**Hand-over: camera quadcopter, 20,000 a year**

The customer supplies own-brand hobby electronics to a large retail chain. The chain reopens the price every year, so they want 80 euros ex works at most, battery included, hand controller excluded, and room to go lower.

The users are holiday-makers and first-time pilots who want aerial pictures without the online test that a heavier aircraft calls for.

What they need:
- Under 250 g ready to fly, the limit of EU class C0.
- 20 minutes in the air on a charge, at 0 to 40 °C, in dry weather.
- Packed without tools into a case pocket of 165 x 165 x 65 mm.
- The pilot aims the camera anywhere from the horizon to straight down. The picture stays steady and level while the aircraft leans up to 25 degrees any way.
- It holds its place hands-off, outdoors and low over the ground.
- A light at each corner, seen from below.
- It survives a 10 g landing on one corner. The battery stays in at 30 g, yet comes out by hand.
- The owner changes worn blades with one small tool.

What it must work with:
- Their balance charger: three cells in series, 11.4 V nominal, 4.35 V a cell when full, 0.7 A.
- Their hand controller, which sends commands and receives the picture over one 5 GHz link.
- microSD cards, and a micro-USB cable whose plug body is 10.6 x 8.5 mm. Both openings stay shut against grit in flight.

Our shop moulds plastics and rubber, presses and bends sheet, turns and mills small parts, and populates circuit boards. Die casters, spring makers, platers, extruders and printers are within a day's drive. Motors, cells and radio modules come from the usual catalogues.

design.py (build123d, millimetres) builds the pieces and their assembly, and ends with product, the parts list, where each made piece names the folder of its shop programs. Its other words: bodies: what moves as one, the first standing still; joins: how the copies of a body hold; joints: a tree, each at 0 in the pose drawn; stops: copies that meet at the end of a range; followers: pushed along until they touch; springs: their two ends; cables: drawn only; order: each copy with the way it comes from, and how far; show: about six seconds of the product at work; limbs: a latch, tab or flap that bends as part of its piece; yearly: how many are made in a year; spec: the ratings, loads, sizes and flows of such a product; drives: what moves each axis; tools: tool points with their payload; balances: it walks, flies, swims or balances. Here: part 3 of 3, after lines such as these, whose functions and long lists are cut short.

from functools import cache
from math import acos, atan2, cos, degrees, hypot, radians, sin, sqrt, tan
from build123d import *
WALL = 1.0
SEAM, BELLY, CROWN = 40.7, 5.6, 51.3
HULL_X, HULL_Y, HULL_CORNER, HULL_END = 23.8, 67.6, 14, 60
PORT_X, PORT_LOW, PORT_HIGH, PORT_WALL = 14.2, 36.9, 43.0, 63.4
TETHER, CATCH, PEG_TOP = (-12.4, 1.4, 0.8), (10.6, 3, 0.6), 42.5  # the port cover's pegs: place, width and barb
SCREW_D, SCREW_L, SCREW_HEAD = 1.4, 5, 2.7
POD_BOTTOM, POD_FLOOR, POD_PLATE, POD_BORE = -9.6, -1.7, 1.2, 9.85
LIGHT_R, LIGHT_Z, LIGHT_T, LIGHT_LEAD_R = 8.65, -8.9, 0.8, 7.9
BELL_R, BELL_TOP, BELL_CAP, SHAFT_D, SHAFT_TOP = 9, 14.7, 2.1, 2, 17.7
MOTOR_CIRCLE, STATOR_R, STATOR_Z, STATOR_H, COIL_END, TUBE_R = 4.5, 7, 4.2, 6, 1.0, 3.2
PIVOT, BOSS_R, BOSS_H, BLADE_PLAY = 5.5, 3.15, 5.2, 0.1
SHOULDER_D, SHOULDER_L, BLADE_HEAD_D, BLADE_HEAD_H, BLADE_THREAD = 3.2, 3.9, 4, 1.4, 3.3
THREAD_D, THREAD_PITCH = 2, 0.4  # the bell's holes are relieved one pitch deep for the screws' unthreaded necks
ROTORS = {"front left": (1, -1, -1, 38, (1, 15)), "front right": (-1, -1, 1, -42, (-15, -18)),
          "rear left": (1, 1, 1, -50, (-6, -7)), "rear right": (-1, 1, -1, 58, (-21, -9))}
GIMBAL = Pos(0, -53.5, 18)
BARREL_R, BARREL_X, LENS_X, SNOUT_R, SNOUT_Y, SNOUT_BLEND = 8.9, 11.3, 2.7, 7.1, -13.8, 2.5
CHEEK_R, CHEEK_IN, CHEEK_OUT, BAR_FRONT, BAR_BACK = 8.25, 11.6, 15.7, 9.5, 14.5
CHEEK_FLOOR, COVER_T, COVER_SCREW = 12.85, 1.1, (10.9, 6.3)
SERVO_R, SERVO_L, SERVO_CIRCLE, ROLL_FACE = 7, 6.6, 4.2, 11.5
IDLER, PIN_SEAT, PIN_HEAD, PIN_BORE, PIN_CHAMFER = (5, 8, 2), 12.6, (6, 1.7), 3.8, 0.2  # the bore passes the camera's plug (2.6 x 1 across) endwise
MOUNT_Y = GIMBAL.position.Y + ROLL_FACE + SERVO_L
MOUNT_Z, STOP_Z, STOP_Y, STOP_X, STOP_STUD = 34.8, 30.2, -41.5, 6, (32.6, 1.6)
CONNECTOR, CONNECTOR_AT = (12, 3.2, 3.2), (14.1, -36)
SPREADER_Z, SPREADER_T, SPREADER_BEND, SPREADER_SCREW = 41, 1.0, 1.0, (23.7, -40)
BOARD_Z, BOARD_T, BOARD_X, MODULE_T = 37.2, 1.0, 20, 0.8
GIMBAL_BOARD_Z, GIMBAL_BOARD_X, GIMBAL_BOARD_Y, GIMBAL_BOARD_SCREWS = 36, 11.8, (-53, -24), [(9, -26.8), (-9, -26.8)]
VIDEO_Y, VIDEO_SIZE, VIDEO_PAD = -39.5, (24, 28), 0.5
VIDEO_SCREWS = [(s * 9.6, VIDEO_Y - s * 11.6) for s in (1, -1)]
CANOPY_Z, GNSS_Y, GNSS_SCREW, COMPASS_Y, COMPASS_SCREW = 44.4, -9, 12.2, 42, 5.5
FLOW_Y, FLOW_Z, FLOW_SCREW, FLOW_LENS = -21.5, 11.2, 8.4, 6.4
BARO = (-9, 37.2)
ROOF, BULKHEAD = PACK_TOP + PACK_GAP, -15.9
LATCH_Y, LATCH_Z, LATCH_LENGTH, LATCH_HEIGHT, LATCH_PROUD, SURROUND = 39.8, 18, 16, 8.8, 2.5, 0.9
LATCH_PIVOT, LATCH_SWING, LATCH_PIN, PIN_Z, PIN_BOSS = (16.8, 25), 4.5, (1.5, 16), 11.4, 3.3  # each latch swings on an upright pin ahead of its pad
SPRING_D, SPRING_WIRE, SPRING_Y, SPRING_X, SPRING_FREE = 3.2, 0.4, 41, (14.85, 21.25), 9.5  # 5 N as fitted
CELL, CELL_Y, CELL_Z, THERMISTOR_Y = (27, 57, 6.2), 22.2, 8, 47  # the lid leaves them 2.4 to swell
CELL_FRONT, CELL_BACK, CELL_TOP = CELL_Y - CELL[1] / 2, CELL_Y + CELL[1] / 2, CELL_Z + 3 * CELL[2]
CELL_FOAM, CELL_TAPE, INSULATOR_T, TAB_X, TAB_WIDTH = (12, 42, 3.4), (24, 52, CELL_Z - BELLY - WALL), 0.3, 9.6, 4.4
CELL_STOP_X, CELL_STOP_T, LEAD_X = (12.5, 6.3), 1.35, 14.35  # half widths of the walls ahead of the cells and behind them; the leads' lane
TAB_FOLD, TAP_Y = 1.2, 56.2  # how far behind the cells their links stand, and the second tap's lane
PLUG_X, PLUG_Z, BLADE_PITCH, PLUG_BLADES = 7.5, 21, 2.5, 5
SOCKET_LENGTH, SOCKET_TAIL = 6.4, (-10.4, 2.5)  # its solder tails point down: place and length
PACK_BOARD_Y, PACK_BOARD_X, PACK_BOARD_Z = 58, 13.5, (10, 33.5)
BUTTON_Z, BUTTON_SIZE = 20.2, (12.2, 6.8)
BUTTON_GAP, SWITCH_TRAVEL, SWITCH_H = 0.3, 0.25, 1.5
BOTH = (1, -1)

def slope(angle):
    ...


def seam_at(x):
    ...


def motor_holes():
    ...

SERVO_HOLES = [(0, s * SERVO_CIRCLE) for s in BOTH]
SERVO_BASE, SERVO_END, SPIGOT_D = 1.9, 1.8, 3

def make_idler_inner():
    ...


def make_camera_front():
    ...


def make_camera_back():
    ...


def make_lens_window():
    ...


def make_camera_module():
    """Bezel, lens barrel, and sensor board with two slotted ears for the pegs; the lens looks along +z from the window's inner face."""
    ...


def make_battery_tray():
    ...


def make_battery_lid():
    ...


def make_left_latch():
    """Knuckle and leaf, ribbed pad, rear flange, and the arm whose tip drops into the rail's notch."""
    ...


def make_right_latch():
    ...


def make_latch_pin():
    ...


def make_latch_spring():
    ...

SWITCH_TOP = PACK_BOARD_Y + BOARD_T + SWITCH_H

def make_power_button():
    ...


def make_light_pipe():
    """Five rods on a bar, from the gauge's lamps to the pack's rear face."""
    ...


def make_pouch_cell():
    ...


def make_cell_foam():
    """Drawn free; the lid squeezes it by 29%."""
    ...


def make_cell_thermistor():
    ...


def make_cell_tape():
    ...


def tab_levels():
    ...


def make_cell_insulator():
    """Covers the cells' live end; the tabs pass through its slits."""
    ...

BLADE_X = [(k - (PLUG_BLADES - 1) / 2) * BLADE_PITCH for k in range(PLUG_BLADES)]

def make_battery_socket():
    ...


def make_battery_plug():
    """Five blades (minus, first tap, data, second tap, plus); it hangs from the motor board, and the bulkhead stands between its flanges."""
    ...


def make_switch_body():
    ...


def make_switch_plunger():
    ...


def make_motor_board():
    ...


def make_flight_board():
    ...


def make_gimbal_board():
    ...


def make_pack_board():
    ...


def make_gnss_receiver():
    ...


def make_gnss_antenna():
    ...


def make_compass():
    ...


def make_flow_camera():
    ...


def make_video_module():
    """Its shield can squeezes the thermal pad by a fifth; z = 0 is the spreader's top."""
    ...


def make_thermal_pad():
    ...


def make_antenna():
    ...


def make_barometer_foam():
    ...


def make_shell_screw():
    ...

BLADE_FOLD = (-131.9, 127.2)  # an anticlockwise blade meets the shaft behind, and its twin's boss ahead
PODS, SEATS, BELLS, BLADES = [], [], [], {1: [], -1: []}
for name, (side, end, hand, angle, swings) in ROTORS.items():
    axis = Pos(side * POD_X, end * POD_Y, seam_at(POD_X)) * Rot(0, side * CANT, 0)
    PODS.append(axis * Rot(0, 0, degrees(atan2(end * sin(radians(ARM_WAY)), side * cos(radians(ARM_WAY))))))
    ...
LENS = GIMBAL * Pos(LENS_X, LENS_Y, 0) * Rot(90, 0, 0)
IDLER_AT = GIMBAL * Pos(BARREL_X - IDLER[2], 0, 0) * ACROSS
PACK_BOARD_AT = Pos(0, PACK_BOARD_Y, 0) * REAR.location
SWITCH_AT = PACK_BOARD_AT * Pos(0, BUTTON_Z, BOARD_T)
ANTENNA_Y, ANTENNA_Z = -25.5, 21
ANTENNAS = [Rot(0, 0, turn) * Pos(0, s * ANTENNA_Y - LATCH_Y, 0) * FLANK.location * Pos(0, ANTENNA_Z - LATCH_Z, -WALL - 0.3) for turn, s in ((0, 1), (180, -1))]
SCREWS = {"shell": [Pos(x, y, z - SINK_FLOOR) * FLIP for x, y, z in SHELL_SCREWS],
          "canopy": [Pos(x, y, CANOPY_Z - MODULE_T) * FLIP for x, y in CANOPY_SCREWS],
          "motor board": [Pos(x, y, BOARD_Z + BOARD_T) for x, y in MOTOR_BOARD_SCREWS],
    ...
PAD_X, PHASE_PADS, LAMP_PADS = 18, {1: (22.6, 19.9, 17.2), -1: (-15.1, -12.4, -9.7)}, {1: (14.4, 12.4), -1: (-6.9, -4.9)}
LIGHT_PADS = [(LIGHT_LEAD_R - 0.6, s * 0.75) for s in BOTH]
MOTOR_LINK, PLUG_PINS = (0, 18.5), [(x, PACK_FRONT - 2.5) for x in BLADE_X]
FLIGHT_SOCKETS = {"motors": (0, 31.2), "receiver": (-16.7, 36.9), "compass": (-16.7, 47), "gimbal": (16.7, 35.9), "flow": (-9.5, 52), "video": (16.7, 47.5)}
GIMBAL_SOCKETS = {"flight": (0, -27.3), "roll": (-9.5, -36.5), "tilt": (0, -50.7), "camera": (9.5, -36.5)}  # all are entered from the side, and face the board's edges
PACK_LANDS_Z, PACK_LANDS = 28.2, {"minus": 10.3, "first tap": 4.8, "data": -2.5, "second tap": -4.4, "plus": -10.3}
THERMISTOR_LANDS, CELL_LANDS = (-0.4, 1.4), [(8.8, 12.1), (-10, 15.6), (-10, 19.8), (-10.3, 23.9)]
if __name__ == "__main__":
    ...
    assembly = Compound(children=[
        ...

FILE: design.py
        IDLER_AT * make_idler_inner(),  # Idler bearing inner ring-1
        GIMBAL * make_camera_front(),  # Camera front-1
        GIMBAL * make_camera_back(),  # Camera back-1
        LENS * make_lens_window(),  # Lens window-1
        LENS * make_camera_module(),  # Camera module-1
        Pos(0, 0, GIMBAL_BOARD_Z) * make_gimbal_board(),  # Gimbal board-1
        Pos(0, 0, BOARD_Z) * make_motor_board(),  # Motor board-1
        Pos(0, 0, BOARD_Z) * make_flight_board(),  # Flight board-1
        Pos(*BARO, BOARD_Z + BOARD_T) * make_barometer_foam(),  # Barometer foam-1
        Location() * make_battery_plug(),  # Battery plug-1
        Pos(0, 0, SPREADER_Z + SPREADER_T) * make_video_module(),  # Video module-1
        Pos(0, VIDEO_Y, SPREADER_Z + SPREADER_T) * make_thermal_pad(),  # Thermal pad-1
        *[place * make_antenna() for place in ANTENNAS],  # Antenna
        Pos(0, GNSS_Y, CANOPY_Z - MODULE_T) * make_gnss_receiver(),  # GNSS receiver-1
        Pos(0, GNSS_Y, CANOPY_Z - MODULE_T) * make_gnss_antenna(),  # GNSS antenna-1
        Pos(0, COMPASS_Y, CANOPY_Z - MODULE_T) * make_compass(),  # Compass-1
        Pos(0, FLOW_Y, FLOW_Z) * make_flow_camera(),  # Flow camera-1
        *[place * make_shell_screw() for places in SCREWS.values() for place in places],  # Shell screw
        Location() * make_battery_tray(),  # Battery tray-1
        Location() * make_battery_lid(),  # Battery lid-1
        *[Pos(0, CELL_Y, CELL_Z + k * CELL[2]) * make_pouch_cell() for k in range(3)],  # Pouch cell
        Pos(0, CELL_BACK - CELL_TAPE[1] / 2 - 1, BELLY + WALL) * make_cell_tape(),  # Cell tape-1
        Pos(0, CELL_Y - 1, CELL_TOP) * make_cell_foam(),  # Cell foam-1
        Pos(0, CELL_BACK, 0) * make_cell_insulator(),  # Cell insulator-1
        Pos(0, THERMISTOR_Y, CELL_TOP) * make_cell_thermistor(),  # Cell thermistor-1
        Location() * make_battery_socket(),  # Battery socket-1
        PACK_BOARD_AT * make_pack_board(),  # Pack board-1
        SWITCH_AT * make_switch_body(),  # Switch body-1
        SWITCH_AT * make_switch_plunger(),  # Switch plunger-1
        Location() * make_power_button(),  # Power button-1

        Location() * make_light_pipe(),  # Light pipe-1
        Location() * make_left_latch(),  # Left latch-1
        Location() * make_right_latch(),  # Right latch-1
        *[Pos(s * LATCH_PIVOT[0], LATCH_PIVOT[1], PIN_Z) * make_latch_pin() for s in BOTH],  # Latch pin
        *[Pos(s * SPRING_X[0], SPRING_Y, LATCH_Z) * Rot(0, s * 90, 0) * make_latch_spring() for s in BOTH],  # Latch spring
    ])


# ---------------------------------------------------------------- the product

def listed(vector):
    return [round(v, 4) for v in vector]


def point(place, x=0.0, y=0.0, z=0.0):
    return (place * Pos(x, y, z)).position


def way(place, x=0.0, y=0.0, z=1.0):
    return listed(point(place, x, y, z) - place.position)


def copies(piece, *numbers):
    return [f"{piece}-{n}" for n in numbers]


def screws(use):
    first = 1 + sum(len(SCREWS[u]) for u in list(SCREWS)[:list(SCREWS).index(use)])
    return copies("Shell screw", *range(first, first + len(SCREWS[use])))


def motor_stator(n):
    return [f"Motor {part}-{n}" for part in ("base", "stator", "winding")] + copies("Motor bearing outer ring", 2 * n - 1, 2 * n)


def motor_rotor(n):
    return [f"Motor {part}-{n}" for part in ("bell", "magnets", "shaft")] + copies("Motor bearing inner ring", 2 * n - 1, 2 * n)


def servo_stator(n):
    return [f"Gimbal motor {part}-{n}" for part in ("base", "stator", "winding")] + copies("Gimbal bearing outer ring", 2 * n - 1, 2 * n)


def servo_rotor(n):
    return [f"Gimbal motor {part}-{n}" for part in ("rotor", "magnets")] + copies("Gimbal bearing inner ring", 2 * n - 1, 2 * n)


def tapped(d, pitch, holes, z0, z1):
    return [{"male": False, "d": d, "pitch": pitch, "from": [x, y, z0], "to": [x, y, z1]} for x, y in holes]


def made(name, material, finish, **more):
    return {name: {"folder": name.lower().replace(" ", "_"), "material": material, "finish": finish, **more}}


def bought(name, what, material, finish, grams, **more):
    return {name: {"bought": what, "material": material, "finish": finish, "grams": grams, **more}}


def put(names, source, travel=20):
    return {"put": [names] if isinstance(names, str) else names, "from": list(source), "travel": travel}


def lead(d, finish, body, *stations):
    """A cable along straight runs with bends of 3.3 diameters; a body's name among the stations carries those that follow it."""
    points = []
    for station in stations:
        if isinstance(station, str):
            body = station
        else:
            points.append((body, Vector(station)))
    runs = [(b - a).normalized() for (_, a), (_, b) in zip(points, points[1:])]
    through = [(*points[0], runs[0])]
    for (body, corner), come, go in zip(points[1:], runs, runs[1:]):
        reach = 3.3 * d * slope(come.get_angle(go) / 2)
        through += [(body, corner - come * reach, come), (body, corner + go * reach, go)] if reach > 0.25 else [(body, corner, (come + go).normalized())]
    through.append((*points[-1], runs[-1]))
    return {"d": d, "finish": finish, "through": [[body, listed(at), listed(run)] for body, at, run in through]}


def bundle(*stations):
    """Four thin leads side by side."""
    return [lead(0.4, "black rubber", *(s if isinstance(s, str) else Vector(s) + Vector(i, j, i * j) * 0.22 for s in stations)) for i in BOTH for j in BOTH]


def arm_leads(pod, side, end):
    """Three phases, whose order on the pads gives the rotor's hand, and the light's two leads, between the windows' floors to the motor board."""
    top, leads = BOARD_Z + BOARD_T, []
    at = lambda x, y, drop: (side * x, end * y, seam_at(x) - drop)
    for k, colour in enumerate(("red", "black", "white")):
        off, pad, lane = (k - 1) * 1.05, PHASE_PADS[end][k], 21.2 + k
        across = off * side * end
        leads.append(lead(0.95, colour + " rubber", "frame", point(pod, 6.4, across, -0.42), point(pod, 12, across, -0.42), at(49.1 + 0.6 * off, 51.2 - 0.8 * off, 0.65),
                          at(28 + 0.6 * off, 35 - 0.8 * off, 0.65), (side * lane, end * (29.5 - 0.5 * off), 39.7), (side * lane, pad, top + 1), (side * PAD_X, pad, top + 0.48)))
    for k, colour in enumerate(("red", "black")):
        off, pad, lane = k * 0.7 - 0.35, LAMP_PADS[end][k], 20.9 + k * 0.7
        (x, y), beside = LIGHT_PADS[k], off * side * end  # red on the plus pad in every pod; at the front right and rear left, the pair makes half a twist
        leads.append(lead(0.55, colour + " rubber", "frame", point(pod, x, y, LIGHT_Z + LIGHT_T), point(pod, x + 1.2 * off, (y + beside) / 2, (LIGHT_Z + POD_FLOOR) / 2),
                          point(pod, LIGHT_LEAD_R - 0.3, beside, POD_FLOOR - 1.8), point(pod, LIGHT_LEAD_R - 0.3, beside, POD_FLOOR + 0.4), point(pod, 12, beside, POD_FLOOR + 0.4),
                          at(49.1 + 0.6 * off, 51.2 - 0.8 * off, 1.6), at(28 + 0.6 * off, 35 - 0.8 * off, 1.7), (side * lane, end * (29 - 0.5 * off), 37.9), (side * lane, pad, top + 0.3), (side * PAD_X, pad, top + 0.28)))
    return leads


def gimbal_leads():
    """The camera's two micro-coaxial bundles through the hollow pin, and each motor's three phases and encoder cable, in slack loops up to the mount."""
    _, y, z = GIMBAL.position
    cheek, top, video = (CHEEK_FLOOR + CHEEK_OUT) / 2 + 0.65, GIMBAL_BOARD_Z + BOARD_T, SPREADER_Z + SPREADER_T + 3.5
    loop = lambda x, h: [(x, y + BAR_BACK + 3, z + h), "frame", (x * 0.85, -27 - h, z + 2 + h), (x * 0.85, -27 - h, 29.5 - h)]
    (x, joint), inlet = CONNECTOR_AT, lambda h: (x + 2 * h, joint + CONNECTOR[1] / 2, MOUNT_Z - CONNECTOR[2] / 2 - 0.4)
    mouth = lambda socket, u, v: (GIMBAL_SOCKETS[socket][0] + u, GIMBAL_SOCKETS[socket][1] + v, top + 0.9)
    out = lambda h: [(LENS_X, y - 2.6, z + h), (LENS_X, y, z + h), (BARREL_X - IDLER[2] - 1, y, z + h), "yoke", (cheek, y, z + h)]
    return [*(lead(0.7, "black rubber", "camera", *out(h), *loop(cheek, h), inlet(h)) for h in (-0.45, 0.45)),
            lead(0.7, "black rubber", "frame", (x + 0.8, joint - 1, MOUNT_Z), (x + 0.8, joint - 1, video + 1.2), (6, joint - 2, video + 0.4)),
            lead(0.5, "black rubber", "frame", (x + 0.9, joint + 1, MOUNT_Z), (x + 0.9, joint + 1, top + 0.9), mouth("camera", 1.3, 0)),
            *bundle("yoke", (-CHEEK_IN, y + SERVO_CIRCLE, z), (0.5 - cheek, y + SERVO_CIRCLE, z), *loop(0.5 - cheek, 0), (-13.7, -39, 30.5), (-13.8, -39.5, top + 0.9),
                    (-9.5, -42.5, top + 0.9), (-6.5, -48, top + 0.9), (-6, -56.5, top + 0.9), mouth("tilt", 0, -5.8), mouth("tilt", 0, -1.3)),
            *bundle("frame", (0.6 - SERVO_CIRCLE, MOUNT_Y, z), (0.6 - SERVO_CIRCLE, -30, z), (-5, -29, 24), (-15.6, -33, 27), (-16, -35.5, top + 0.9), mouth("roll", -1.3, 0))]


def hull_leads():
    """Cables from the flight board's keyed sockets to each module, and the antennas' coaxial leads."""
    top, video, under = BOARD_Z + BOARD_T, SPREADER_Z + SPREADER_T + 3.5, CANOPY_Z - MODULE_T
    up = lambda socket, z: [(*FLIGHT_SOCKETS[socket], top), (*FLIGHT_SOCKETS[socket], z)]
    leads = [lead(1.0, "grey rubber", "frame", *up("motors", 45), (*MOTOR_LINK, 45), (*MOTOR_LINK, top)),
             # the canopy's two leads lie in loops, long enough to be plugged in while it lies beside the hull
             lead(0.8, "grey rubber", "frame", *up("receiver", 44), (-14.5, 5, 44), (-8.5, 5.5, 44), (-10.5, 22, 45.2), (-5, 22, 46.6), (-5, 10, 46), (-5, GNSS_Y + 9.5, under + 0.4)),
             lead(0.8, "grey rubber", "frame", *up("compass", 45), (-12, 40, 45.6), (-12.5, 12, 46.8), (-7, 12, 47.8), (-7.5, 33, 47), (-3, COMPASS_Y - 4.5, under + 0.4)),
             lead(0.8, "grey rubber", "frame", *up("gimbal", 43.4), (17, 10, 43.4), (16, -14, 40.6), (0, -14, 40), (0, -21, 38.6), (0, GIMBAL_SOCKETS["flight"][1] + 2.6, GIMBAL_BOARD_Z + BOARD_T + 1.5)),
             lead(0.8, "grey rubber", "frame", *up("video", 45.2), (16.7, -16, 45.6), (7, VIDEO_Y + 12, video + 0.4)),
             lead(0.8, "grey rubber", "frame", *up("flow", 42), (-12, 28, 42), (-17, 12, 42.6), (-17, -8, 42.6), (-13, -19.25, 42.6), (-13, -19.25, 32), (-11, -18.6, 19), (-4, -18.6, 16), (-4, -18.6, FLOW_Z + MODULE_T))]
    for s, antenna in zip(BOTH, ANTENNAS):
        tab = point(antenna, 0, 2, -0.4)
        leads.append(lead(0.8, "black rubber", "frame", (s * 9, -32, video + 0.4), (s * 20.2, -33.5, video), (s * 20.2, -33.5, 31), (s * (abs(tab.X) + 0.3), ANTENNA_Y - 3, 26), tab))
    return leads


def pack_leads():
    """The five leads from the pack board to the socket's tails. They run beside the cells, plus close on minus, so that their fields cancel at the compass."""
    (tail, drop), leads = SOCKET_TAIL, []
    # diameter, colour, height in the lane, y and z as it crosses behind the cells, y and z under the socket
    wires = ((1.4, "black", 22.6, (55.4, 27.6), (-11.9, 19.4)), (0.7, "yellow", 23.9, (55.1, 28.9), (-9.1, 18.7)), (0.6, "white", 24.7, (55.9, 29.3), (-9.1, 19.5)),
             (0.7, "blue", 25.5, (56.6, 28.8), (-9.1, 20.3)), (1.4, "red", 21.1, None, (tail, 18.9)))
    for land, pin, (d, colour, lane, cross, (y, z)) in zip(PACK_LANDS.values(), BLADE_X, wires):
        start = [(-land, PACK_BOARD_Y - d / 2, PACK_LANDS_Z), (3 - land, *cross), (LEAD_X, cross[0], lane + 4)] if cross else [(-land, PACK_BOARD_Y - d / 2, PACK_LANDS_Z), (LEAD_X + 1, 55, 23)]
        end = [(pin + 2.5, y, z), (pin, (y + 2 * tail) / 3, PLUG_Z - drop / 2)] if cross else [(pin + 0.25, y, z)]
        leads.append(lead(d, colour + " rubber", "battery", *start, (LEAD_X, 48, lane), (LEAD_X, 6, lane), (LEAD_X, y, z), *end))
    leads += [lead(0.4, "black rubber", "battery", (-x, THERMISTOR_Y + 2.5, CELL_TOP + 0.3), (-8 - x / 2, 50.6, CELL_TOP + 0.3), (-8 - x / 2, 55.5, CELL_TOP - 0.3), (-x, 56.6, CELL_TOP - 0.1), (-x, PACK_BOARD_Y, PACK_LANDS_Z))
              for x in THERMISTOR_LANDS]
    # The middle cell lies turned over, so each plus tab is folded and welded to the next cell's minus tab on its own side
    (low, middle, high), fold, (minus, first, second, plus) = tab_levels(), CELL_BACK + TAB_FOLD, CELL_LANDS
    leads += [lead(0.2, "nickel", "battery", (x, CELL_BACK, z0), (x, fold, z0), (x, fold, z1), (x, CELL_BACK, z1)) for x, z0, z1 in ((TAB_X, low, middle), (-TAB_X, middle, high))]
    # The second link's tap crosses behind the cells' rear stop
    leads.append(lead(0.7, "blue rubber", "battery", (-TAB_X, fold, second[1]), (-TAB_X, TAP_Y, second[1]), (-second[0] - 3, TAP_Y, second[1]), (-second[0], PACK_BOARD_Y - 0.35, second[1])))
    # The cells' tabs are soldered outside the tray, with the board tipped back on their slack
    return leads + [lead(0.2, "nickel", "battery", (side * TAB_X, CELL_BACK, level), (side * TAB_X, CELL_BACK + 2, level), (side * TAB_X, CELL_BACK + 3.6, z - 3), (-x, PACK_BOARD_Y - 1.8, z), (-x, PACK_BOARD_Y, z))
                    for (x, z), side, level in ((minus, -1, low), (first, 1, low), (plus, 1, high))]


GREY, BLACK = "#74777b plastic", "#2b2b2d plastic"
MOTOR = "brushless outrunner motor 1406, 1800 KV, 11.4 V, 3 A"
SERVO = "brushless gimbal motor 14 x 6.6, 5 V, with Hall encoder"
GNSS, SWITCH, IDLER_NAME = "GPS and GLONASS receiver module 5 V with patch antenna", "tactile switch 4.2 x 3.2, 4 N", "ball bearing MR85 5x8x2"
pieces = {
    **made("Lower shell", "PC-ABS", GREY), **made("Upper shell", "PC-ABS", GREY), **made("Port cover", "silicone", GREY),
    **made("Light dome", "PC", "white plastic"), **made("Blade CCW", "PA6-GF30", "#38383a plastic"), **made("Blade CW", "PA6-GF30", "#38383a plastic"),
    **made("Blade screw", "bolt steel 23MnB4", "blackened steel", threads=[{"male": True, "d": THREAD_D, "pitch": THREAD_PITCH, "from": [0, 0, -THREAD_PITCH], "to": [0, 0, -BLADE_THREAD]}]),
    **made("Heat spreader", "aluminium 1050-H14", "black anodised aluminium"), **made("Gimbal mount", "PC-ABS", BLACK), **made("Yoke", "PC-ABS", BLACK),
    **made("Cheek cover", "PC-ABS", BLACK), **made("Tilt pin", "brass C360", "brass"), **made("Camera front", "PC-ABS", BLACK), **made("Camera back", "PC-ABS", BLACK),
    **made("Battery tray", "PC-ABS V0", GREY), **made("Battery lid", "PC-ABS V0", GREY), **made("Left latch", "acetal (POM)", GREY), **made("Right latch", "acetal (POM)", GREY),
    **made("Latch spring", "spring steel", "steel"), **made("Power button", "PC-ABS", GREY), **made("Light pipe", "PC", "clear"),
    **made("Motor board", "FR4", "black plastic"), **made("Flight board", "FR4", "black plastic"), **made("Gimbal board", "FR4", "black plastic"),
    **made("Pack board", "FR4", "green plastic"), **made("Light board", "FR4", "white plastic"),
    **bought("Motor base", MOTOR, "aluminium", "aluminium", 1.3, threads=tapped(2, 0.4, motor_holes(), 0, 3)), **bought("Motor stator", MOTOR, "steel", "#4f6b3a paint", 2.8),
    **bought("Motor winding", MOTOR, "copper", "copper", 2.0), **bought("Motor magnets", MOTOR, "steel", "nickel", 2.3), **bought("Motor shaft", MOTOR, "steel", "steel", 0.45),
    **bought("Motor bell", MOTOR, "aluminium", "aluminium", 3.0, threads=tapped(THREAD_D, THREAD_PITCH, [(s * PIVOT, 0) for s in BOTH], BELL_TOP - THREAD_PITCH, BELL_TOP - BLADE_THREAD)),
    **bought("Motor bearing outer ring", MOTOR, "steel", "steel", 0.18), **bought("Motor bearing inner ring", MOTOR, "steel", "steel", 0.1),
    **bought("Gimbal motor base", SERVO, "aluminium", "black paint", 0.7, threads=tapped(1.6, 0.35, SERVO_HOLES, 0, SERVO_BASE)),
    **bought("Gimbal motor stator", SERVO, "steel", "steel", 0.45), **bought("Gimbal motor winding", SERVO, "copper", "copper", 0.3), **bought("Gimbal motor magnets", SERVO, "steel", "nickel", 0.35),
    **bought("Gimbal motor rotor", SERVO, "aluminium", "black paint", 1.3, threads=tapped(1.6, 0.35, SERVO_HOLES, SERVO_L, SERVO_L - SERVO_END)),
    **bought("Gimbal bearing outer ring", SERVO, "steel", "steel", 0.06), **bought("Gimbal bearing inner ring", SERVO, "steel", "steel", 0.03),
    **bought("Idler bearing outer ring", IDLER_NAME, "steel", "steel", 0.17), **bought("Idler bearing inner ring", IDLER_NAME, "steel", "steel", 0.1),
    **bought("Damper", "silicone gimbal damper ball 6.6 mm, 30 Shore A", "silicone", "black rubber", 0.1), **bought("Foot pad", "self-adhesive rubber foot 11.6 x 2.7 x 1", "rubber", "#45464a rubber", 0.06),
    **bought("Camera connector", "in-line socket for a micro-coaxial plug 10 x 2.6 x 1, 20 ways at 0.4 mm", "PA6", "black plastic", 0.15),
    **bought("Lens window", "coated glass window 12.4 x 0.5", "glass", "clear", 0.15),
    **bought("Camera module", "camera module 1/3.2 inch 3.3 V with wide lens and inertial sensor", "PC", "#1c1c20 plastic", 1.4),
    **bought("Video module", "5 GHz Wi-Fi video and control link module 5 V 1.8 W", "FR4", "#1f4a2c plastic", 5, threads=tapped(1.6, 0.35, VIDEO_SCREWS, 0, 3.5)),
    **bought("Thermal pad", "thermal pad 17 x 17 x 0.5", "silicone", "#5aa7d6 rubber", 0.4), **bought("Antenna", "self-adhesive 5 GHz film antenna", "PET", "black plastic", 0.1),
    **bought("GNSS receiver", GNSS, "FR4", "black plastic", 2.2), **bought("GNSS antenna", GNSS, "ceramic", "#d9b5a0 plastic", 4.6),
    **bought("Compass", "three-axis compass module 3.3 V", "FR4", "green plastic", 0.3), **bought("Flow camera", "optical flow camera module 5 V 0.3 W", "FR4", "black plastic", 1.0),
    **bought("Barometer foam", "self-adhesive open-cell foam cap", "foam", "black foam", 0.01), **bought("Cell foam", "self-adhesive foam strip 12 x 42 x 3.4", "foam", "black foam", 0.1),
    **bought("Cell tape", "double-sided foam tape 24 x 52 x 1.4", "foam", "white foam", 0.2),
    **bought("Cell insulator", "self-adhesive insulating sheet 27 x 18.6 x 0.3", "PET", "#3d6b57 plastic", 0.2), **bought("Cell thermistor", "film thermistor NTC 10k 3.6 x 5 x 0.5", "PET", "#c98a2b plastic", 0.02),
    **bought("Pouch cell", "lithium polymer pouch cell 622757, 3.8 V 1.0 Ah, 15C", "aluminium", "aluminium", 20.5),
    **bought("Battery socket", "five-way blade battery socket 2.5 mm pitch, right angle, 15 A", "PA6", "black plastic", 1.3), **bought("Battery plug", "five-way blade battery plug 2.5 mm pitch, 15 A", "PA6", "black plastic", 1.6),
    **bought("Switch body", SWITCH, "PA6", "nickel", 0.04), **bought("Switch plunger", SWITCH, "PA6", "black plastic", 0.01),
    **bought("Cover screw", "countersunk thread-forming screw 1.4 x 4", "steel", "blackened steel", 0.05, threads=[{"male": True, "d": SCREW_D, "pitch": -0.5, "from": [0, 0, -0.65], "to": [0, 0, -4]}]),
    "Shell screw": {"bought": "TAPPING 1.4x5", "finish": "blackened steel"}, "Motor screw": {"bought": "ISO7045 M2x4 with nylon locking patch"},
    "Latch pin": {"bought": "ISO2338 1.5x16"}, "Gimbal screw": {"bought": "ISO7045 M1.6x3 with nylon locking patch", "finish": "blackened steel"},
}

bodies = {"frame": ["Lower shell-1"],
          "yoke": ["Yoke-1", "Tilt pin-1", "Idler bearing inner ring-1", *servo_rotor(1), *servo_stator(2), *copies("Gimbal screw", 3, 4, 5, 6), *copies("Cheek cover", 1, 2), *copies("Cover screw", 1, 2, 3, 4)],
          "camera": ["Camera front-1", "Camera back-1", "Lens window-1", "Camera module-1", "Idler bearing outer ring-1", *servo_rotor(2), *screws("camera")],
          "battery": ["Battery tray-1", "Battery lid-1", "Cell tape-1", "Cell foam-1", "Cell insulator-1", "Cell thermistor-1", "Battery socket-1", "Pack board-1", "Switch body-1", "Light pipe-1", *copies("Pouch cell", 1, 2, 3), *copies("Foot pad", 3, 4), *copies("Latch spring", 1, 2), *copies("Latch pin", 1, 2)],
          "left latch": ["Left latch-1"], "right latch": ["Right latch-1"], "button": ["Power button-1"], "plunger": ["Switch plunger-1"]}
# The pilot aims the camera from level to straight down; the tilt joint goes further both ways, to cancel the body's pitch
# The gimbal's stops lie at 33 degrees of roll each way, and at 34 up and 117 down
joints = [{"name": "gimbal roll", "type": "hinge", "on": "frame", "moves": "yoke", "at": listed(point(GIMBAL, y=ROLL_FACE + SERVO_L / 2)), "axis": [0, 1, 0], "range": [-30, 30]},
          {"name": "gimbal tilt", "type": "hinge", "on": "yoke", "moves": "camera", "at": listed(GIMBAL.position), "axis": [-1, 0, 0], "range": [-115, 30]},
          {"name": "battery", "type": "slide", "on": "frame", "moves": "battery", "at": [0, CELL_Y, ROOF], "axis": [0, 1, 0], "range": [0, 85], "comes_out": True,
           "after": {"left latch": LATCH_SWING, "right latch": LATCH_SWING}, "holds_by": ["Left latch-1", "Lower shell-1"]},
          *({"name": name, "type": "hinge", "on": "battery", "moves": name, "at": [s * LATCH_PIVOT[0], LATCH_PIVOT[1], LATCH_Z], "axis": [0, 0, s], "range": [0, LATCH_SWING]} for name, s in (("left latch", 1), ("right latch", -1))),
          {"name": "power button", "type": "slide", "on": "battery", "moves": "button", "at": [0, SWITCH_TOP, BUTTON_Z], "axis": [0, -1, 0], "range": [0, BUTTON_GAP + SWITCH_TRAVEL], "holds_by": "hand"},
          {"name": "switch", "type": "slide", "on": "battery", "moves": "plunger", "at": [0, SWITCH_TOP, BUTTON_Z], "axis": [0, -1, 0], "range": [0, SWITCH_TRAVEL]}]
stops = [{"joint": "battery", "at": 0, "between": ["Battery socket-1", "Battery plug-1"]},
         {"joint": "power button", "at": 0, "between": ["Power button-1", "Battery tray-1"]}, {"joint": "switch", "at": SWITCH_TRAVEL, "between": ["Switch plunger-1", "Switch body-1"]}]
for name in ("left latch", "right latch"):
    stops += [{"joint": name, "at": 0, "between": [name.capitalize() + "-1", "Battery tray-1"]}, {"joint": name, "at": LATCH_SWING, "between": [name.capitalize() + "-1", "Battery lid-1"]}]
# A gimbal motor's stator of 10.8 x 1.3 gives 1 mN m at 4 kPa in its air gap, and 1.5 mN m at its 0.3 A
drives = [{"joint": name, "by": [f"Gimbal motor base-{n}", f"Gimbal motor rotor-{n}"], "rated": 0.001, "peak": 0.0015, "speed": 200} for n, name in ((1, "gimbal roll"), (2, "gimbal tilt"))]
aircraft, blade_steps = [{"put": ["Lower shell-1"]}], []
# A rotor lifts 0.61 N at 9,700 rpm and 6 mN m (hover), and 1.27 N at 14,000 rpm and 12.4 mN m; the motor's 3 A give 15 mN m
for n, (name, bell) in enumerate(zip(ROTORS, BELLS), 1):
    up, down = way(bell), way(bell, z=-1)
    bodies[name + " rotor"] = motor_rotor(n) + copies("Blade screw", 2 * n - 1, 2 * n)
    joints.append({"name": name + " rotor", "type": "hinge", "on": "frame", "moves": name + " rotor", "at": listed(point(bell, z=STATOR_Z)), "axis": up})
    drives.append({"joint": name + " rotor", "by": [f"Motor stator-{n}", f"Motor bell-{n}"], "rated": 0.008, "peak": 0.015, "speed": 84000})
    aircraft += [put(motor_stator(n) + motor_rotor(n), up), put(copies("Motor screw", 3 * n - 2, 3 * n - 1, 3 * n), down),
              {"group": name + " light", "steps": [{"put": [f"Light dome-{n}"]}, put(f"Light board-{n}", up)]}, put(f"@{name} light", down)]
    blade_steps.append(put(copies("Blade screw", 2 * n - 1, 2 * n), up))
folded = {}
for hand, piece in ((1, "Blade CCW"), (-1, "Blade CW")):
    for n, (rotor, k, swing, place) in enumerate(BLADES[hand], 1):
        name, (back, ahead) = f"{rotor} blade {k}", (hand * a - swing for a in BLADE_FOLD)
        bodies[name], folded[name] = [f"{piece}-{n}"], -hand * 100 - swing
        joints.append({"name": name, "type": "hinge", "on": rotor + " rotor", "moves": name, "at": listed(point(place, z=2)), "axis": way(place), "range": sorted((back, ahead)), "holds_by": "load"})
        stops += [{"joint": name, "at": back, "between": [f"{piece}-{n}", f"Motor shaft-{list(ROTORS).index(rotor) + 1}"]}, {"joint": name, "at": ahead, "between": [f"{piece}-{n}", f"{piece}-{n + 3 - 2 * k}"]}]
        blade_steps.insert(0, put(f"{piece}-{n}", way(place)))

UP, DOWN, FRONT, BACK, LEFT, RIGHT = (0, 0, 1), (0, 0, -1), (0, -1, 0), (0, 1, 0), (1, 0, 0), (-1, 0, 0)
aircraft += [
    put("Flow camera-1", UP, 50), put(screws("flow"), UP, 50),
    *({"put": [f"Antenna-{n}"], "path": [[-s * 3, 0, 0], [0, 0, 40]]} for n, s in zip((1, 2), BOTH)),
    {"group": "camera", "steps": [{"put": ["Camera front-1"]}, put("Lens window-1", FRONT), put("Camera module-1", BACK), put(servo_stator(2) + servo_rotor(2), BACK),
                                  put(["Idler bearing outer ring-1", "Idler bearing inner ring-1"], BACK), put("Camera back-1", BACK), put(screws("camera"), BACK)]},
    {"group": "gimbal", "steps": [{"put": ["Yoke-1"]}, put(servo_stator(1) + servo_rotor(1), BACK), put(copies("Gimbal screw", 3, 4), FRONT, 30),
                                  {"put": ["@camera"], "path": [[0, -0.3, 0], [0, 0, 30]]}, put(copies("Gimbal screw", 5, 6), RIGHT), put("Tilt pin-1", LEFT), put("Cheek cover-1", LEFT), put(copies("Cover screw", 1, 2), LEFT),
                                  put("Cheek cover-2", RIGHT), put(copies("Cover screw", 3, 4), RIGHT), put("Gimbal mount-1", BACK, 40), put(copies("Gimbal screw", 1, 2), BACK),
                                  put("Camera connector-1", LEFT), put("Gimbal board-1", UP), put(screws("gimbal board"), UP)]},
    {"group": "video", "steps": [{"put": ["Heat spreader-1"]}, put(copies("Damper", 1, 2, 3, 4), DOWN), put("Thermal pad-1", UP), put("Video module-1", UP), put(copies("Gimbal screw", 7, 8), DOWN, 40)]},
    put("@video", UP, 45), put(screws("spreader"), UP), {"put": ["@gimbal"], "path": [[0, 0, -5.8], [0, -55, 0]]},
    {"group": "motor board", "steps": [{"put": ["Motor board-1"]}, put("Battery plug-1", DOWN)]}, put("@motor board", UP, 30), put(screws("motor board"), UP),
    put("Flight board-1", UP), put(screws("flight board"), UP), put("Barometer foam-1", UP), put("Port cover-1", UP),
    {"group": "canopy", "steps": [{"put": ["Upper shell-1"]}, put(["GNSS receiver-1", "GNSS antenna-1"], DOWN), put("Compass-1", DOWN), put(screws("canopy"), DOWN)]},
    put("@canopy", UP, 30), put(screws("shell"), DOWN, 40), put(copies("Foot pad", 1, 2), DOWN), *blade_steps]
order = [
    {"put": ["Battery tray-1"]}, *({"put": [name], "path": [[0, -4, 0], [0, 0, 30]]} for name in ("Light pipe-1", "Power button-1")),
    *({"put": [name], "path": [[-s * 3.5, 0, 0], [0, 0, 30]]} for name, s in zip(("Left latch-1", "Right latch-1"), BOTH)),
    put(copies("Latch pin", 1, 2), UP, 30), put(copies("Latch spring", 1, 2), UP, 30), put("Cell tape-1", UP, 30),
    {"group": "cells", "steps": [{"put": ["Pouch cell-1"]}, put("Pouch cell-2", UP), put("Pouch cell-3", UP), put("Cell insulator-1", BACK), put(["Cell foam-1", "Cell thermistor-1"], UP)]},
    {"group": "pack board", "steps": [{"put": ["Pack board-1"]}, put(["Switch body-1", "Switch plunger-1"], BACK)]},
    # cells, board and socket are wired together on the bench, and lowered in as one
    put(["@cells", "@pack board", "Battery socket-1"], UP, 30), put("Battery lid-1", UP, 30), put(copies("Foot pad", 3, 4), DOWN),
    {"group": "aircraft", "steps": aircraft}, put("@aircraft", FRONT, 90)]

spin = lambda turns: {name + " rotor": hand * 360 * turns for name, (_, _, hand, *_) in ROTORS.items()}
opened = {f"{rotor} blade {k}": -swing for blades in BLADES.values() for rotor, k, swing, _ in blades}

product = {
    "name": "Camera quadcopter drone with folding propeller blades",
    "yearly": 20000,
    "balances": True,
    "pieces": pieces, "bodies": bodies, "joints": joints, "stops": stops, "drives": drives, "order": order,
    "joins": [*([f"Light dome-{n}", "Lower shell-1", "snap"] for n in range(1, 5)),
              *([f"Foot pad-{n}", "Lower shell-1" if n < 3 else "Battery tray-1", "glue"] for n in range(1, 5)),
              *([f"Damper-{n}", plate, "snap"] for n in range(1, 5) for plate in ("Gimbal mount-1", "Heat spreader-1")),
              *([f"Antenna-{n}", "Lower shell-1", "glue"] for n in (1, 2)),
              ["Port cover-1", "Upper shell-1", "snap"], ["Lens window-1", "Camera front-1", "glue"], ["Camera module-1", "Camera front-1", "glue"], ["Gimbal motor rotor-2", "Camera back-1", "glue"],
              ["Camera connector-1", "Gimbal mount-1", "glue"], ["Thermal pad-1", "Heat spreader-1", "glue"], ["Battery plug-1", "Motor board-1", "solder"], ["Barometer foam-1", "Flight board-1", "glue"], ["Switch body-1", "Pack board-1", "solder"],
              ["Battery lid-1", "Battery tray-1", "weld"], ["Light pipe-1", "Battery tray-1", "glue"], ["Cell tape-1", "Battery tray-1", "glue"], ["Pouch cell-1", "Cell tape-1", "glue"],
              ["Pouch cell-2", "Pouch cell-1", "glue"], ["Pouch cell-3", "Pouch cell-2", "glue"], ["Cell foam-1", "Pouch cell-3", "glue"], ["Cell insulator-1", "Pouch cell-2", "glue"], ["Cell thermistor-1", "Pouch cell-3", "glue"]],
    # The switch's own dome spring returns its plunger, and the button with it
    "followers": [{"joint": "switch", "between": ["Switch plunger-1", "Power button-1"], "toward": -1}],
    "limbs": [{"name": "port cover", "of": "Port cover-1", "box": [[TETHER[0] + 2, PORT_WALL - 2, PORT_LOW - 1], [PORT_X + 1, HULL_Y + 2, PORT_HIGH + 1]],
               "at": [TETHER[0] + 2, PORT_WALL + 3, SEAM], "axis": [0, 0, 1], "range": [0, 90]}],
    "springs": [{"copy": f"Latch spring-{n}", "from": ["battery", [s * SPRING_X[0], SPRING_Y, LATCH_Z]], "to": [name, [s * SPRING_X[1], SPRING_Y, LATCH_Z]]}
                for n, s, name in ((1, 1, "left latch"), (2, -1, "right latch"))],
    "tools": [{"on": "Camera module-1", "at": listed(LENS.position), "payload_kg": 0}],
    # Rails and what they feed:
    # - 11.4 V, 3 A in hover and 10 A at most: three cells, the pack board's 15 A fuse and switch, socket and plug, the motor board.
    #   The switch also opens on over-current, on a cell that is too full or too empty, and when the cells' thermistor is hot.
    #   The socket's two tap blades, behind resetting fuses, serve the balance charger (three times 4.35 V, 0.7 A).
    #   Each tap and the data blade has a transistor that opens with the switch, so no current passes round it.
    #   The motor board's four sensorless drivers (8 A peak each) feed the rotor motors (2.5 A at most) by three soldered phase
    #   wires in each arm. A transistor on that board switches the four light boards, two leads each.
    # - 5 V, 1.2 A: the motor board's step-down converter, by the ten-way cable to the flight board, and from its sockets to the
    #   video module, receiver, flow camera and gimbal board, whose two drivers feed the roll and tilt motors (0.3 A each).
    # - 3.3 V, 0.2 A: regulators on the flight board (processor, inertial sensor, barometer, card, compass) and on the gimbal
    #   board (processor, both Hall encoders, and the camera's inertial sensor).
    # - The camera's signal goes by its own cable to the video module, and from there to both antennas and the card's socket.
    #   The hand controller's commands come by the same 5 GHz link, and reach the flight board by that module's serial line.
    # - The flight board's sockets differ by their ways: video 11, motor board 10, receiver 6, compass 5. The gimbal's and the
    #   flow camera's have four each, with the same pins (5 V, ground, clock, data).
    # - There are no brakes and no stop button: the pack's power button opens its switch, which cuts all drives.
    "cables": [*(cable for pod, (side, end, *_) in zip(PODS, ROTORS.values()) for cable in arm_leads(pod, side, end)), *gimbal_leads(), *hull_leads(), *pack_leads()],
    "show": [{"move": folded, "seconds": 0.8}, {"light": True, "seconds": 0.3}, {"move": {**opened, **spin(1)}, "seconds": 1},
             {"move": {**spin(4), "gimbal tilt": -90}, "seconds": 1.3, "steady": True}, {"move": {**spin(7), "gimbal tilt": 25, "gimbal roll": 28}, "seconds": 1.1, "steady": True},
             {"move": {**spin(10), "gimbal roll": -28}, "seconds": 1.1, "steady": True}, {"move": {**spin(12), "gimbal tilt": 0, "gimbal roll": 0}, "seconds": 0.9}],
    # Loads: a landing at 10 g on one pod, and the pack's weight at 30 g, which the cells put on the tray's floor and the lid's hooks pass on
    "spec": {"grams": 247, "volts": 11.4, "watts": 33, "run_hours": 0.33, "celsius": [0, 40], "ambient": 40, "rpm": 10000,
             "loads": [{"on": "Motor base-1", "newtons": 24, "way": [0, 0, 1]}, {"on": "Battery tray-1", "newtons": 24, "way": [0, 0, -1], "at": [0, CELL_Y, BELLY + WALL]}]},
}
